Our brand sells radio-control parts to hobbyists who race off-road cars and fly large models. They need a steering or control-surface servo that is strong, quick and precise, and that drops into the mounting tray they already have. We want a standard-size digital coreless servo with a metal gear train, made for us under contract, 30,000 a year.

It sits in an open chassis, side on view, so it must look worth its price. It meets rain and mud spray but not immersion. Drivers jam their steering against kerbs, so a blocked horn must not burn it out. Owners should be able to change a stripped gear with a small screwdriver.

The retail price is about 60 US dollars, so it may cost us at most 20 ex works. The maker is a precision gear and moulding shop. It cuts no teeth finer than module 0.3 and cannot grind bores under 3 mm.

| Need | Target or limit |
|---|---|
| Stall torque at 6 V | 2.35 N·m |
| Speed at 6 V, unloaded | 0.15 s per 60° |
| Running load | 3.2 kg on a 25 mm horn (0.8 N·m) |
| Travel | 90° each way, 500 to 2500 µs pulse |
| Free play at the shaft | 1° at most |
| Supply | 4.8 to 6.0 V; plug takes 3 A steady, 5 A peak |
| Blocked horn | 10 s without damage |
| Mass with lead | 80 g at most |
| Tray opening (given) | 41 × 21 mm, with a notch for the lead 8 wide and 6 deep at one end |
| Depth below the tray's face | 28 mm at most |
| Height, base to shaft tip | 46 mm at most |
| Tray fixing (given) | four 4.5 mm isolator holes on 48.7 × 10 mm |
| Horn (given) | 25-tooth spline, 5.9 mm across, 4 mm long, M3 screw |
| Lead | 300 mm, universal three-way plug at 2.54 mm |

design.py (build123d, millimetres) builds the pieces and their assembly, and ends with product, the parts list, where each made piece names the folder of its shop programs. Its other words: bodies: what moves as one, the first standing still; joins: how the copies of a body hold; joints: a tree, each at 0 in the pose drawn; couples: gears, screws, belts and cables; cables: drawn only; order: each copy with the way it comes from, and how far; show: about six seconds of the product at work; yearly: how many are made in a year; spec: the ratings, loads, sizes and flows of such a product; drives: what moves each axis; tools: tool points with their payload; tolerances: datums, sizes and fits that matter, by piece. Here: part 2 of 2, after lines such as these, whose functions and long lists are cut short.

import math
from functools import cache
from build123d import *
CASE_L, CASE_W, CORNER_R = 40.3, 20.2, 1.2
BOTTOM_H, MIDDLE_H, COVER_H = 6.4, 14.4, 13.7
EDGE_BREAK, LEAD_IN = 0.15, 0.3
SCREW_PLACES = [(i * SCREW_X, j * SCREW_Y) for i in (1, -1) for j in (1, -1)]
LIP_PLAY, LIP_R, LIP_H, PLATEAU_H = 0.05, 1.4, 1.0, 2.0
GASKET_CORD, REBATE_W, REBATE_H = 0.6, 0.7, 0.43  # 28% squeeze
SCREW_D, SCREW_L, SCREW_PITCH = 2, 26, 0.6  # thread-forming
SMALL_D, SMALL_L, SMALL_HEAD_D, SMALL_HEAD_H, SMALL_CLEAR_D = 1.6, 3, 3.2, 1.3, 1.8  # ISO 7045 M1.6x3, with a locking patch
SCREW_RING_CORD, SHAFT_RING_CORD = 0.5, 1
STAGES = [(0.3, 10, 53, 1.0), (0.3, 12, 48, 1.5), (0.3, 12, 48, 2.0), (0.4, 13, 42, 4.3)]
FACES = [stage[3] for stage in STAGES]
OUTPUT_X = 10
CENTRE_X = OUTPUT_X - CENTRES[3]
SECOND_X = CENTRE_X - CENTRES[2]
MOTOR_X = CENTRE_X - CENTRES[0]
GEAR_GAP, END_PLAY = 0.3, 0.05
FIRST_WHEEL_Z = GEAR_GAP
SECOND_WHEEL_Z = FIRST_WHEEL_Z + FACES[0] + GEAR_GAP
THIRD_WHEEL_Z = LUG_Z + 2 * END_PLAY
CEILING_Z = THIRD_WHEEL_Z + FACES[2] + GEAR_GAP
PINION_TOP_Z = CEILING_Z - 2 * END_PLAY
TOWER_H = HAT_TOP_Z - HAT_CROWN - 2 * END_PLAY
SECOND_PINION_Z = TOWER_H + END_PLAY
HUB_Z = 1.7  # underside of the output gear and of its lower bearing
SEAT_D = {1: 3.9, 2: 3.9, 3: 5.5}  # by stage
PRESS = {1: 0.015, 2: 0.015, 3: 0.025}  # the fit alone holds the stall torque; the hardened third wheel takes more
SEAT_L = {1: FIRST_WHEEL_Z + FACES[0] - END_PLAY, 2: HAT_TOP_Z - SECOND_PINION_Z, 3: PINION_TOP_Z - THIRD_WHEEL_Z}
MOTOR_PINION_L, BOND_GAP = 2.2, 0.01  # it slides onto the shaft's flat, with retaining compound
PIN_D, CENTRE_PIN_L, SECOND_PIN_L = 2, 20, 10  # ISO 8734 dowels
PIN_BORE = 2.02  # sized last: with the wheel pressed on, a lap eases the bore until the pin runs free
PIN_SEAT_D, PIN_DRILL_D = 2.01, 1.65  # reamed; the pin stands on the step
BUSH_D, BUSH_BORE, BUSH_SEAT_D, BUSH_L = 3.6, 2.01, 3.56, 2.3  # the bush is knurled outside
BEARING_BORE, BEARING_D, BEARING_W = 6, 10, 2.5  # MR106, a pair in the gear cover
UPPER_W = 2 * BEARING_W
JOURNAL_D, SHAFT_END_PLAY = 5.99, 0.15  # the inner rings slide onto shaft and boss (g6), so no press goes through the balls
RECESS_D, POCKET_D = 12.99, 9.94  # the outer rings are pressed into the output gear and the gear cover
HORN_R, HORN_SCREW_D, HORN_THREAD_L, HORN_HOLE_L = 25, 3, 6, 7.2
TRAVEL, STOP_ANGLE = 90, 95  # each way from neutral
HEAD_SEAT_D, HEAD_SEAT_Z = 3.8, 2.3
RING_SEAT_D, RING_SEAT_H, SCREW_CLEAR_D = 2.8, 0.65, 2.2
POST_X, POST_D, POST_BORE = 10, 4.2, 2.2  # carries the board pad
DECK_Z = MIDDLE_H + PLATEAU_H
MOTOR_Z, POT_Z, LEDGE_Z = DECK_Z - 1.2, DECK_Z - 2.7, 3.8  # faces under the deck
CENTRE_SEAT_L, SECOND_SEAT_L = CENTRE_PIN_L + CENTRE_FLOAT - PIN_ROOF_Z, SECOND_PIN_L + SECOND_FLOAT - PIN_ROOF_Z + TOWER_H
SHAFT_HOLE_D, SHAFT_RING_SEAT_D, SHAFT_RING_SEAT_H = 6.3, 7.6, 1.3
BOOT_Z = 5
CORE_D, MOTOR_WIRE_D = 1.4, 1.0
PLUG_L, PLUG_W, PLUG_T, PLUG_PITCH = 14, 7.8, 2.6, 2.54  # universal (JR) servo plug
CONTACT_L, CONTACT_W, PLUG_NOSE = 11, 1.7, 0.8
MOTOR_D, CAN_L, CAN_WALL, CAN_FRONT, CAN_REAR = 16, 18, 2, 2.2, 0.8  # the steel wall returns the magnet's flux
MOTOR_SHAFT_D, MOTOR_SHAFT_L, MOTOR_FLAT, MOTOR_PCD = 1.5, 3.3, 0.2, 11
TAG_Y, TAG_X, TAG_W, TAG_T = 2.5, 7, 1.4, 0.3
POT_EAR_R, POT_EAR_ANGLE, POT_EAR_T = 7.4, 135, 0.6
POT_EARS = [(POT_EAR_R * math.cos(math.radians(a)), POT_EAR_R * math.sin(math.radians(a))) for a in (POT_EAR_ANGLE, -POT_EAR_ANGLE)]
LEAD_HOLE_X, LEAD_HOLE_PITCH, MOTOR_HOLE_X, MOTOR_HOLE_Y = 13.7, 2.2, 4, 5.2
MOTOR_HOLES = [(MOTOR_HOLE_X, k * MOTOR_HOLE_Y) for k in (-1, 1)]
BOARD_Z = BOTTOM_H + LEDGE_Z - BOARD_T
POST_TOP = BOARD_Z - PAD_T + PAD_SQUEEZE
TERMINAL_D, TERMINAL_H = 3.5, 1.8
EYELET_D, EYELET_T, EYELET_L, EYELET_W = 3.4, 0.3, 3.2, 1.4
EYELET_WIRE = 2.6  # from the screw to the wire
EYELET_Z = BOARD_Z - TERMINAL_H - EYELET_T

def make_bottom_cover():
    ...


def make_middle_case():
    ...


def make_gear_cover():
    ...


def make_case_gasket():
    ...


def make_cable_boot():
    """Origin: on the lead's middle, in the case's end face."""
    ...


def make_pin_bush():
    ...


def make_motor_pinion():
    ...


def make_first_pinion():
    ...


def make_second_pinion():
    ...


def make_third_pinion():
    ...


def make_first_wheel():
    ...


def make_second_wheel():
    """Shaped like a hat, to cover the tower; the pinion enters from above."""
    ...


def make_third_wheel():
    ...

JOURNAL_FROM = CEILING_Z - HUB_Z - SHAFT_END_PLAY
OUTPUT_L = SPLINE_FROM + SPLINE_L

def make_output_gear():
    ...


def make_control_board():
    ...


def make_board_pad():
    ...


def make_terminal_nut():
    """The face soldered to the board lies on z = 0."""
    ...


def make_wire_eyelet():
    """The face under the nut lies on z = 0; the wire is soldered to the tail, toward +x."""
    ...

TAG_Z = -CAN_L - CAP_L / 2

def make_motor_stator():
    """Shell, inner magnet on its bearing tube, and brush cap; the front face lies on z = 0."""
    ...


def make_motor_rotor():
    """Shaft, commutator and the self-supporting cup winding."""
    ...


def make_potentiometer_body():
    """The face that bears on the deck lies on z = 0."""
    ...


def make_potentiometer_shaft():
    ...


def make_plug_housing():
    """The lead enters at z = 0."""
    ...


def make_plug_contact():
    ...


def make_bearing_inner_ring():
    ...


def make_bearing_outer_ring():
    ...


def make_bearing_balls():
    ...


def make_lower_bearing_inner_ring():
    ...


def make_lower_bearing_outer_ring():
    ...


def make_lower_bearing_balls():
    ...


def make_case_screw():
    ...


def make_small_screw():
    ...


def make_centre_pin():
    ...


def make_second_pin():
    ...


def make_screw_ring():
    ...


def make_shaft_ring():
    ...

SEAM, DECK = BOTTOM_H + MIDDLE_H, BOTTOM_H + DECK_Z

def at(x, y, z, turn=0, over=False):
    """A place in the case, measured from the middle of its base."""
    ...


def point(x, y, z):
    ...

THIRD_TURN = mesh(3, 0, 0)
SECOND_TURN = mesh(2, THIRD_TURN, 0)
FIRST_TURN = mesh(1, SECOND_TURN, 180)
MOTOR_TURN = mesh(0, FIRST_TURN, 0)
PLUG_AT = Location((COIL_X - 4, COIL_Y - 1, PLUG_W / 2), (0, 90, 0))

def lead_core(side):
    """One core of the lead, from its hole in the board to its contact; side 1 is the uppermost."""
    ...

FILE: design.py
def motor_wire(side):
    """From its eyelet, under the wall between the two rooms, to the motor's tag."""
    tag_z, start_y = BOTTOM_H + MOTOR_Z + TAG_Z, side * (MOTOR_HOLE_Y - EYELET_WIRE)
    return [["case", point(MOTOR_HOLE_X, start_y, EYELET_Z), [0, -1, 0]],
            ["case", point(MOTOR_HOLE_X, start_y, EYELET_Z - 1), [0, -1, 0]],
            ["case", point(MOTOR_X + TAG_X, side * TAG_Y, tag_z), [-1, 0, side * 0.4]]]


if __name__ == "__main__":
    assembly = Compound(children=[
        at(0, 0, BOTTOM_H) * make_middle_case(),  # Middle case-1
        at(0, 0, 0) * make_bottom_cover(),  # Bottom cover-1
        at(0, 0, SEAM) * make_gear_cover(),  # Gear cover-1
        *[at(0, 0, z) * make_case_gasket() for z in (BOTTOM_H - REBATE_H / 2, SEAM + REBATE_H / 2)],  # Case gasket
        at(CASE_L / 2, 0, BOOT_Z) * make_cable_boot(),  # Cable boot-1
        *[at(x, y, HEAD_SEAT_Z, 30, True) * make_case_screw() for x, y in SCREW_PLACES],  # Case screw
        *[at(x, y, HEAD_SEAT_Z + RING_SEAT_H / 2) * make_screw_ring() for x, y in SCREW_PLACES],  # Screw ring
        at(MOTOR_X, 0, BOTTOM_H + MOTOR_Z) * make_motor_stator(),  # Motor stator-1
        at(MOTOR_X, 0, BOTTOM_H + MOTOR_Z, MOTOR_TURN) * make_motor_rotor(),  # Motor rotor-1
        *[at(MOTOR_X, k * MOTOR_PCD / 2, DECK) * make_small_screw() for k in (1, -1)],  # Small screw
        at(MOTOR_X, 0, BOTTOM_H + MOTOR_Z + MOTOR_SHAFT_L - MOTOR_PINION_L, MOTOR_TURN) * make_motor_pinion(),  # Motor pinion-1
        at(CENTRE_X, 0, DECK - CENTRE_SEAT_L) * make_centre_pin(),  # Centre pin-1
        at(SECOND_X, 0, DECK + TOWER_H - SECOND_SEAT_L) * make_second_pin(),  # Second pin-1
        *[at(x, 0, DECK + CEILING_Z) * make_pin_bush() for x in (CENTRE_X, SECOND_X)],  # Pin bush
        at(CENTRE_X, 0, DECK + FIRST_WHEEL_Z + FACES[0], FIRST_TURN, True) * make_first_wheel(),  # First wheel-1
        at(CENTRE_X, 0, DECK + END_PLAY, FIRST_TURN) * make_first_pinion(),  # First pinion-1
        at(SECOND_X, 0, DECK + SECOND_WHEEL_Z, SECOND_TURN) * make_second_wheel(),  # Second wheel-1
        at(SECOND_X, 0, DECK + SECOND_PINION_Z, SECOND_TURN) * make_second_pinion(),  # Second pinion-1
        at(CENTRE_X, 0, DECK + THIRD_WHEEL_Z, THIRD_TURN) * make_third_wheel(),  # Third wheel-1
        at(CENTRE_X, 0, DECK + PINION_TOP_Z, THIRD_TURN, True) * make_third_pinion(),  # Third pinion-1
        at(OUTPUT_X, 0, DECK + HUB_Z) * make_output_gear(),  # Output gear-1
        at(OUTPUT_X, 0, DECK + HUB_Z) * make_lower_bearing_inner_ring(),  # Lower bearing inner ring-1
        at(OUTPUT_X, 0, DECK + HUB_Z) * make_lower_bearing_balls(),  # Lower bearing balls-1
        at(OUTPUT_X, 0, DECK + HUB_Z) * make_lower_bearing_outer_ring(),  # Lower bearing outer ring-1
        *[at(OUTPUT_X, 0, DECK + z) * make_bearing_inner_ring() for z in (CEILING_Z, CEILING_Z + BEARING_W)],  # Bearing inner ring
        *[at(OUTPUT_X, 0, DECK + z) * make_bearing_balls() for z in (CEILING_Z, CEILING_Z + BEARING_W)],  # Bearing balls
        *[at(OUTPUT_X, 0, DECK + z) * make_bearing_outer_ring() for z in (CEILING_Z, CEILING_Z + BEARING_W)],  # Bearing outer ring
        at(OUTPUT_X, 0, DECK + CEILING_Z + UPPER_W + EDGE_BREAK + SHAFT_RING_SEAT_H / 2) * make_shaft_ring(),  # Shaft ring-1
        at(OUTPUT_X, 0, BOTTOM_H + POT_Z) * make_potentiometer_body(),  # Potentiometer body-1
        at(OUTPUT_X, 0, BOTTOM_H + POT_Z) * make_potentiometer_shaft(),  # Potentiometer shaft-1
        *[at(OUTPUT_X + x, y, BOTTOM_H + POT_Z - POT_EAR_T, 0, True) * make_small_screw() for x, y in POT_EARS],  # Small screw
        at(0, 0, BOARD_Z) * make_control_board(),  # Control board-1
        *[at(x, y, BOARD_Z) * make_terminal_nut() for x, y in MOTOR_HOLES],  # Terminal nut
        *[at(MOTOR_HOLE_X, k * MOTOR_HOLE_Y, BOARD_Z - TERMINAL_H, -90 * k) * make_wire_eyelet() for k in (-1, 1)],  # Wire eyelet
        *[at(x, y, EYELET_Z, 0, True) * make_small_screw() for x, y in MOTOR_HOLES],  # Small screw
        at(POST_X, 0, POST_TOP) * make_board_pad(),  # Board pad-1
        PLUG_AT * make_plug_housing(),  # Plug housing-1
        *[PLUG_AT * Pos(k * PLUG_PITCH, 0, PLUG_L - PLUG_NOSE) * make_plug_contact() for k in (-1, 0, 1)],  # Plug contact
    ])

SHAFT, TOP, BASE = [0, 1, 0], [0, 1, 0], [0, -1, 0]
STEEL, BRASS, NYLON = "case-hardening steel 16MnCr5", "brass C360", "PA6-GF30"
TOUGH_STEEL = "alloy steel 42CrMo4"  # cut as sold, at 30 HRC
MOTOR_OHMS = 1.3
MOTOR = f"coreless DC motor 16 x 20, shaft 1.5 with flat, 6 V, 19300 rpm, 2.9 mN m/A, {MOTOR_OHMS} ohm, magnet N35SH"
POT = "servo potentiometer 11 mm, 5k linear, 220 deg, flatted shaft 3"
BEARING = "ball bearing MR106, 6 x 10 x 2.5"
LOWER_BEARING = "ball bearing 686, 6 x 13 x 3.5"
PLUG = "servo plug, universal (JR), 3 gold-plated sockets at 2.54, 3 A steady and 5 A peak"


def put(*copies, way=TOP, travel=25):
    return {"put": list(copies), "from": way, "travel": travel}


def bearing(number, name="Bearing"):
    return [f"{name} {part}-{number}" for part in ("inner ring", "balls", "outer ring")]


def numbered(name, count):
    return [f"{name}-{k + 1}" for k in range(count)]


def gear_axis(name, x):
    return {"name": name, "type": "hinge", "on": "case", "moves": name, "at": point(x, 0, DECK), "axis": SHAFT}


def gear_couple(stage, follows, drive, pinion, wheel):
    return {"follows": follows, "drive": drive, "ratio": -STAGES[stage][2] / STAGES[stage][1], "between": [pinion, wheel]}


def band(place, d, size):
    """The tolerance of one round face, named by a point on its axis."""
    return {"features": [{"at": list(place), "d": d, "size": size}]}


product = {
    "name": "Standard-size digital coreless servo",
    "yearly": 30000,
    "pieces": {
        "Middle case": {"folder": "middle_case", "material": "aluminium 6063-T6", "finish": "black anodised", "inside": "aluminium",  # only the grooves and the masked seats are bright
                        "threads": [{"male": False, "d": SMALL_D, "pitch": 0.35, "from": [OUTPUT_X + x, y, POT_Z], "to": [OUTPUT_X + x, y, DECK_Z]} for x, y in POT_EARS]},
        "Bottom cover": {"folder": "bottom_cover", "material": NYLON, "finish": "#2b2d33 plastic"},
        "Gear cover": {"folder": "gear_cover", "material": NYLON, "finish": "#2b2d33 plastic"},
        "Cable boot": {"folder": "cable_boot", "material": "TPE", "finish": "#23262e plastic"},
        "Pin bush": {"folder": "pin_bush", "material": BRASS, "finish": "brass"},
        "Motor pinion": {"folder": "motor_pinion", "material": BRASS, "finish": "brass"},
        "First wheel": {"folder": "first_wheel", "material": BRASS, "finish": "brass"},
        "Second wheel": {"folder": "second_wheel", "material": TOUGH_STEEL, "finish": "steel"},
        "Third wheel": {"folder": "third_wheel", "material": STEEL, "finish": "steel"},
        "First pinion": {"folder": "first_pinion", "material": STEEL, "finish": "steel"},
        "Second pinion": {"folder": "second_pinion", "material": STEEL, "finish": "steel"},
        "Third pinion": {"folder": "third_pinion", "material": STEEL, "finish": "steel"},
        "Output gear": {"folder": "output_gear", "material": STEEL, "finish": "steel"},
        "Control board": {"folder": "control_board", "material": "FR4", "finish": "green plastic"},
        "Board pad": {"folder": "board_pad", "material": "foam", "finish": "grey foam"},
        "Motor stator": {"bought": MOTOR, "material": "steel, nickel plated", "finish": "nickel", "grams": 16.5,
                         "threads": [{"male": False, "d": SMALL_D, "pitch": 0.35, "from": [0, k * MOTOR_PCD / 2, 0], "to": [0, k * MOTOR_PCD / 2, -CAN_FRONT]} for k in (1, -1)]},
        "Motor rotor": {"bought": MOTOR, "material": "copper winding on a steel shaft", "finish": "copper", "grams": 2.5},
        "Potentiometer body": {"bought": POT, "material": "zinc steel", "finish": "zinc steel", "grams": 1.2},
        "Potentiometer shaft": {"bought": POT, "material": "acetal", "finish": "white plastic", "grams": 0.3},
        "Bearing inner ring": {"bought": BEARING, "material": "bearing steel", "finish": "ground steel", "grams": 0.2},
        "Bearing balls": {"bought": BEARING, "material": "bearing steel", "finish": "ground steel", "grams": 0.1},
        "Bearing outer ring": {"bought": BEARING, "material": "bearing steel", "finish": "ground steel", "grams": 0.3},
        "Lower bearing inner ring": {"bought": LOWER_BEARING, "material": "bearing steel", "finish": "ground steel", "grams": 0.6},
        "Lower bearing balls": {"bought": LOWER_BEARING, "material": "bearing steel", "finish": "ground steel", "grams": 0.3},
        "Lower bearing outer ring": {"bought": LOWER_BEARING, "material": "bearing steel", "finish": "ground steel", "grams": 0.9},
        "Terminal nut": {"bought": f"solder nut M1.6 x {TERMINAL_H}, brass", "material": BRASS, "finish": "brass", "grams": 0.12,
                         "threads": [{"male": False, "d": SMALL_D, "pitch": 0.35, "from": [0, 0, -TERMINAL_H], "to": [0, 0, 0]}]},
        "Wire eyelet": {"bought": f"solder eyelet for an M1.6 screw, brass {EYELET_T}", "material": BRASS, "finish": "brass", "grams": 0.02},
        "Centre pin": {"bought": f"hardened dowel pin 2 m6 x {CENTRE_PIN_L}, steel, ISO 8734", "material": "hardened steel, 60 HRC", "finish": "ground steel", "grams": 0.49},
        "Second pin": {"bought": f"hardened dowel pin 2 m6 x {SECOND_PIN_L}, steel, ISO 8734", "material": "hardened steel, 60 HRC", "finish": "ground steel", "grams": 0.25},
        "Case screw": {"bought": f"thread-forming screw for plastics 2 x {SCREW_L}, pan head, cross recess PH0", "material": "steel", "finish": "blackened steel", "grams": 0.65,
                       "threads": [{"male": True, "d": SCREW_D, "pitch": -SCREW_PITCH, "from": [0, 0, 8 - SCREW_L], "to": [0, 0, -SCREW_L]}]},
        "Small screw": {"bought": f"ISO7045 M1.6x{SMALL_L}"},
        "Case gasket": {"bought": f"O-ring 34 x {GASKET_CORD}, NBR 70, laid round the lip", "material": "rubber NBR", "finish": "black rubber", "grams": 0.03},
        "Screw ring": {"bought": f"ORING {SCREW_D}x{SCREW_RING_CORD}"},
        "Shaft ring": {"bought": f"ORING {BEARING_BORE}x{SHAFT_RING_CORD}"},
        "Plug housing": {"bought": PLUG, "material": "PBT", "finish": "black plastic", "grams": 0.25},
        "Plug contact": {"bought": PLUG, "material": "phosphor bronze, gold plated", "finish": "gold", "grams": 0.08},
    },
    "bodies": {
        "case": ["Middle case-1"],
        "output": ["Output gear-1", "Lower bearing outer ring-1", "Lower bearing balls-1", "Bearing inner ring-1", "Bearing inner ring-2",
                   "Potentiometer shaft-1"],  # the balls go with the outer ring
        "third gear": ["Third wheel-1", "Third pinion-1"],
        "second gear": ["Second wheel-1", "Second pinion-1"],
        "first gear": ["First wheel-1", "First pinion-1"],
        "rotor": ["Motor rotor-1", "Motor pinion-1"],
    },
    "joins": [
        ["Motor pinion-1", "Motor rotor-1", "glue"],  # the flat carries the torque, and no pressing force goes through the motor
        ["First pinion-1", "First wheel-1", "press"],
        ["Second pinion-1", "Second wheel-1", "press"],
        ["Third pinion-1", "Third wheel-1", "press"],
        ["Potentiometer shaft-1", "Output gear-1", "press"],
        ["Lower bearing outer ring-1", "Output gear-1", "press"],
        ["Bearing outer ring-1", "Gear cover-1", "press"],
        ["Bearing outer ring-2", "Gear cover-1", "press"],
        ["Pin bush-1", "Gear cover-1", "press"],
        ["Pin bush-2", "Gear cover-1", "press"],
        ["Control board-1", "Potentiometer body-1", "solder"],
        ["Terminal nut-1", "Control board-1", "solder"],
        ["Terminal nut-2", "Control board-1", "solder"],
        ["Board pad-1", "Bottom cover-1", "glue"],  # self-adhesive
    ],
    "joints": [
        {**gear_axis("output", OUTPUT_X), "range": [-TRAVEL, TRAVEL]},
        gear_axis("third gear", CENTRE_X),
        gear_axis("second gear", SECOND_X),
        gear_axis("first gear", CENTRE_X),
        gear_axis("rotor", MOTOR_X),
    ],
    "couples": [
        gear_couple(3, "third gear", "output", "Third pinion-1", "Output gear-1"),
        gear_couple(2, "second gear", "third gear", "Second pinion-1", "Third wheel-1"),
        gear_couple(1, "first gear", "second gear", "First pinion-1", "Second wheel-1"),
        gear_couple(0, "rotor", "first gear", "Motor pinion-1", "First wheel-1"),
    ],
    # 6 V drives 4.2 A through lead, bridge and motor (1.42 ohm): 11.9 mN m x 274 x 0.76, less the seal's drag, lifts 2.45 N m;
    # unloaded it draws 0.26 A: 18500 rpm / 274 = 405 deg/s
    "drives": [{"joint": "output", "by": ["Motor stator-1", "Motor rotor-1"], "rated": 0.8, "peak": 2.35, "speed": 400, "brake": False}],
    "tools": [{"on": "Output gear-1", "at": point(OUTPUT_X + HORN_R, 0, DECK + HUB_Z + OUTPUT_L), "payload_kg": 3.2}],  # the load hangs on the user's horn, which is not drawn
    # Rails: 6 V (4.8 to 6.0), 1.5 A at rated torque and 4.2 A at stall, from the receiver through the red and brown cores (22 AWG) to J1;
    #        3.3 V, 10 mA, from the regulator U2, for the controller U1 and the potentiometer.
    # Motor: bridge Q1 to Q4 (8 A), each with a gate line of its own, then two 24 AWG wires from the screw terminals M1 to its tags.
    #        Both low sides on brake it; Q7 and Q8 hold a high side off while the low side under it is on.
    # Potentiometer: its three legs stand in the board (RV1), the wiper on U1's converter.
    # Protection: U1 reads the motor's current at the shunt R8 and the heat at the thermistor R10. It cuts the current to 0.8 A after
    #        2 s at stall, and opens the bridge above 5 A, above 70 C, beyond the travel and when the pulses cease.
    # Command: the orange core, through R5 to U1's timer. There is no holding brake, fuse or stop button.
    "cables": [
        *[{"d": CORE_D, "finish": f"{colour} plastic", "through": lead_core(side)} for side, colour in ((1, "#7a3b34"), (0, "#e0261c"), (-1, "#f09a1e"))],
        *[{"d": MOTOR_WIRE_D, "finish": f"{colour} plastic", "through": motor_wire(side)} for side, colour in ((1, "red"), (-1, "black"))],
    ],
    "order": [
        {"put": ["Middle case-1"]},
        {"group": "first gear", "steps": [{"put": ["First pinion-1"]}, put("First wheel-1", way=BASE, travel=5)]},
        put("@first gear", way=[0, 0, 1]),
        put("Centre pin-1", "Second pin-1", travel=30),
        {"group": "motor", "steps": [{"put": ["Motor stator-1", "Motor rotor-1"]}, put("Motor pinion-1", travel=5)]},
        put("@motor", way=BASE),
        put("Small screw-1", "Small screw-2"),
        put("Potentiometer body-1", "Potentiometer shaft-1", way=BASE, travel=30),
        put("Small screw-3", "Small screw-4", way=BASE),
        {"group": "second gear", "steps": [{"put": ["Second wheel-1"]}, put("Second pinion-1", travel=5)]},
        put("@second gear"),
        {"group": "output", "steps": [{"put": ["Output gear-1"]}, put(*bearing(1, "Lower bearing"), way=BASE, travel=5)]},
        put("@output"),
        {"group": "third gear", "steps": [{"put": ["Third pinion-1"]}, put("Third wheel-1", travel=5)]},
        put("@third gear"),
        put("Case gasket-2"),
        {"group": "gear cover", "steps": [{"put": ["Gear cover-1"]}, put("Pin bush-1", "Pin bush-2", way=BASE, travel=20),
                                          put("Shaft ring-1", way=BASE, travel=20), put(*bearing(2), way=BASE, travel=20),
                                          put(*bearing(1), way=BASE, travel=20)]},
        put("@gear cover"),
        put("Case gasket-1", way=BASE),
        {"group": "board", "steps": [{"put": ["Control board-1"]}, put(*numbered("Terminal nut", 2), way=BASE, travel=5)]},
        put("@board", way=BASE),
        put("Cable boot-1", way=BASE),  # it is on the lead before that is soldered to the board
        put(*numbered("Wire eyelet", 2), way=BASE),
        put("Small screw-5", "Small screw-6", way=BASE),
        {"group": "bottom cover", "steps": [{"put": ["Bottom cover-1"]}, put("Board pad-1", travel=5), put(*numbered("Screw ring", 4), way=BASE, travel=5)]},
        put("@bottom cover", way=BASE),
        put(*numbered("Case screw", 4), way=BASE, travel=30),
        {"put": ["Plug housing-1", *numbered("Plug contact", 3)], "from": [0, 0, 1], "travel": 15},  # the lead is bought with its plug on
    ],
    # The fits that keep the output's backlash to half a degree
    "tolerances": {
        **{f"{name} pinion": band((0, 0, SEAT_L[stage]), PIN_BORE, [-0.008, 0.009]) for stage, name in enumerate(("First", "Second", "Third"), 1)},
        "Third wheel": band((0, 0, FACES[2] / 2), SEAT_D[3] - PRESS[3], [-0.014, 0.014]),
        "Output gear": band((0, 0, JOURNAL_FROM + BEARING_W / 2), JOURNAL_D, "js6"),
        "Pin bush": band((0, 0, BUSH_L / 2), BUSH_BORE, "JS7"),
        "Gear cover": band((OUTPUT_X, 0, PLATEAU_H + CEILING_Z + BEARING_W / 2), POCKET_D, [-0.05, 0.05]),
        "Middle case": {"features": [{"at": [OUTPUT_X, 0, DECK_Z + HUB_Z + BEARING_W / 2], "d": JOURNAL_D, "size": "js7", "position": 0.03},
                                     *[{"at": [x, 0, z - PIN_D / 2], "d": PIN_SEAT_D, "size": "JS7", "position": 0.03} for x, z in ((CENTRE_X, DECK_Z), (SECOND_X, DECK_Z + TOWER_H))]]},
    },
    "show": [{"move": {"output": 60}, "seconds": 0.9}, {"move": {"output": -60}, "seconds": 1.4}, {"move": {"output": TRAVEL}, "seconds": 1.4},
             {"move": {"output": -TRAVEL}, "seconds": 1.5}, {"move": {"output": 0}, "seconds": 0.8}],
    "spec": {
        "grams": 67, "volts": 6, "watts": 25,
        "loads": [{"joint": "output", "newton_metres": 2.35}],
    },
}
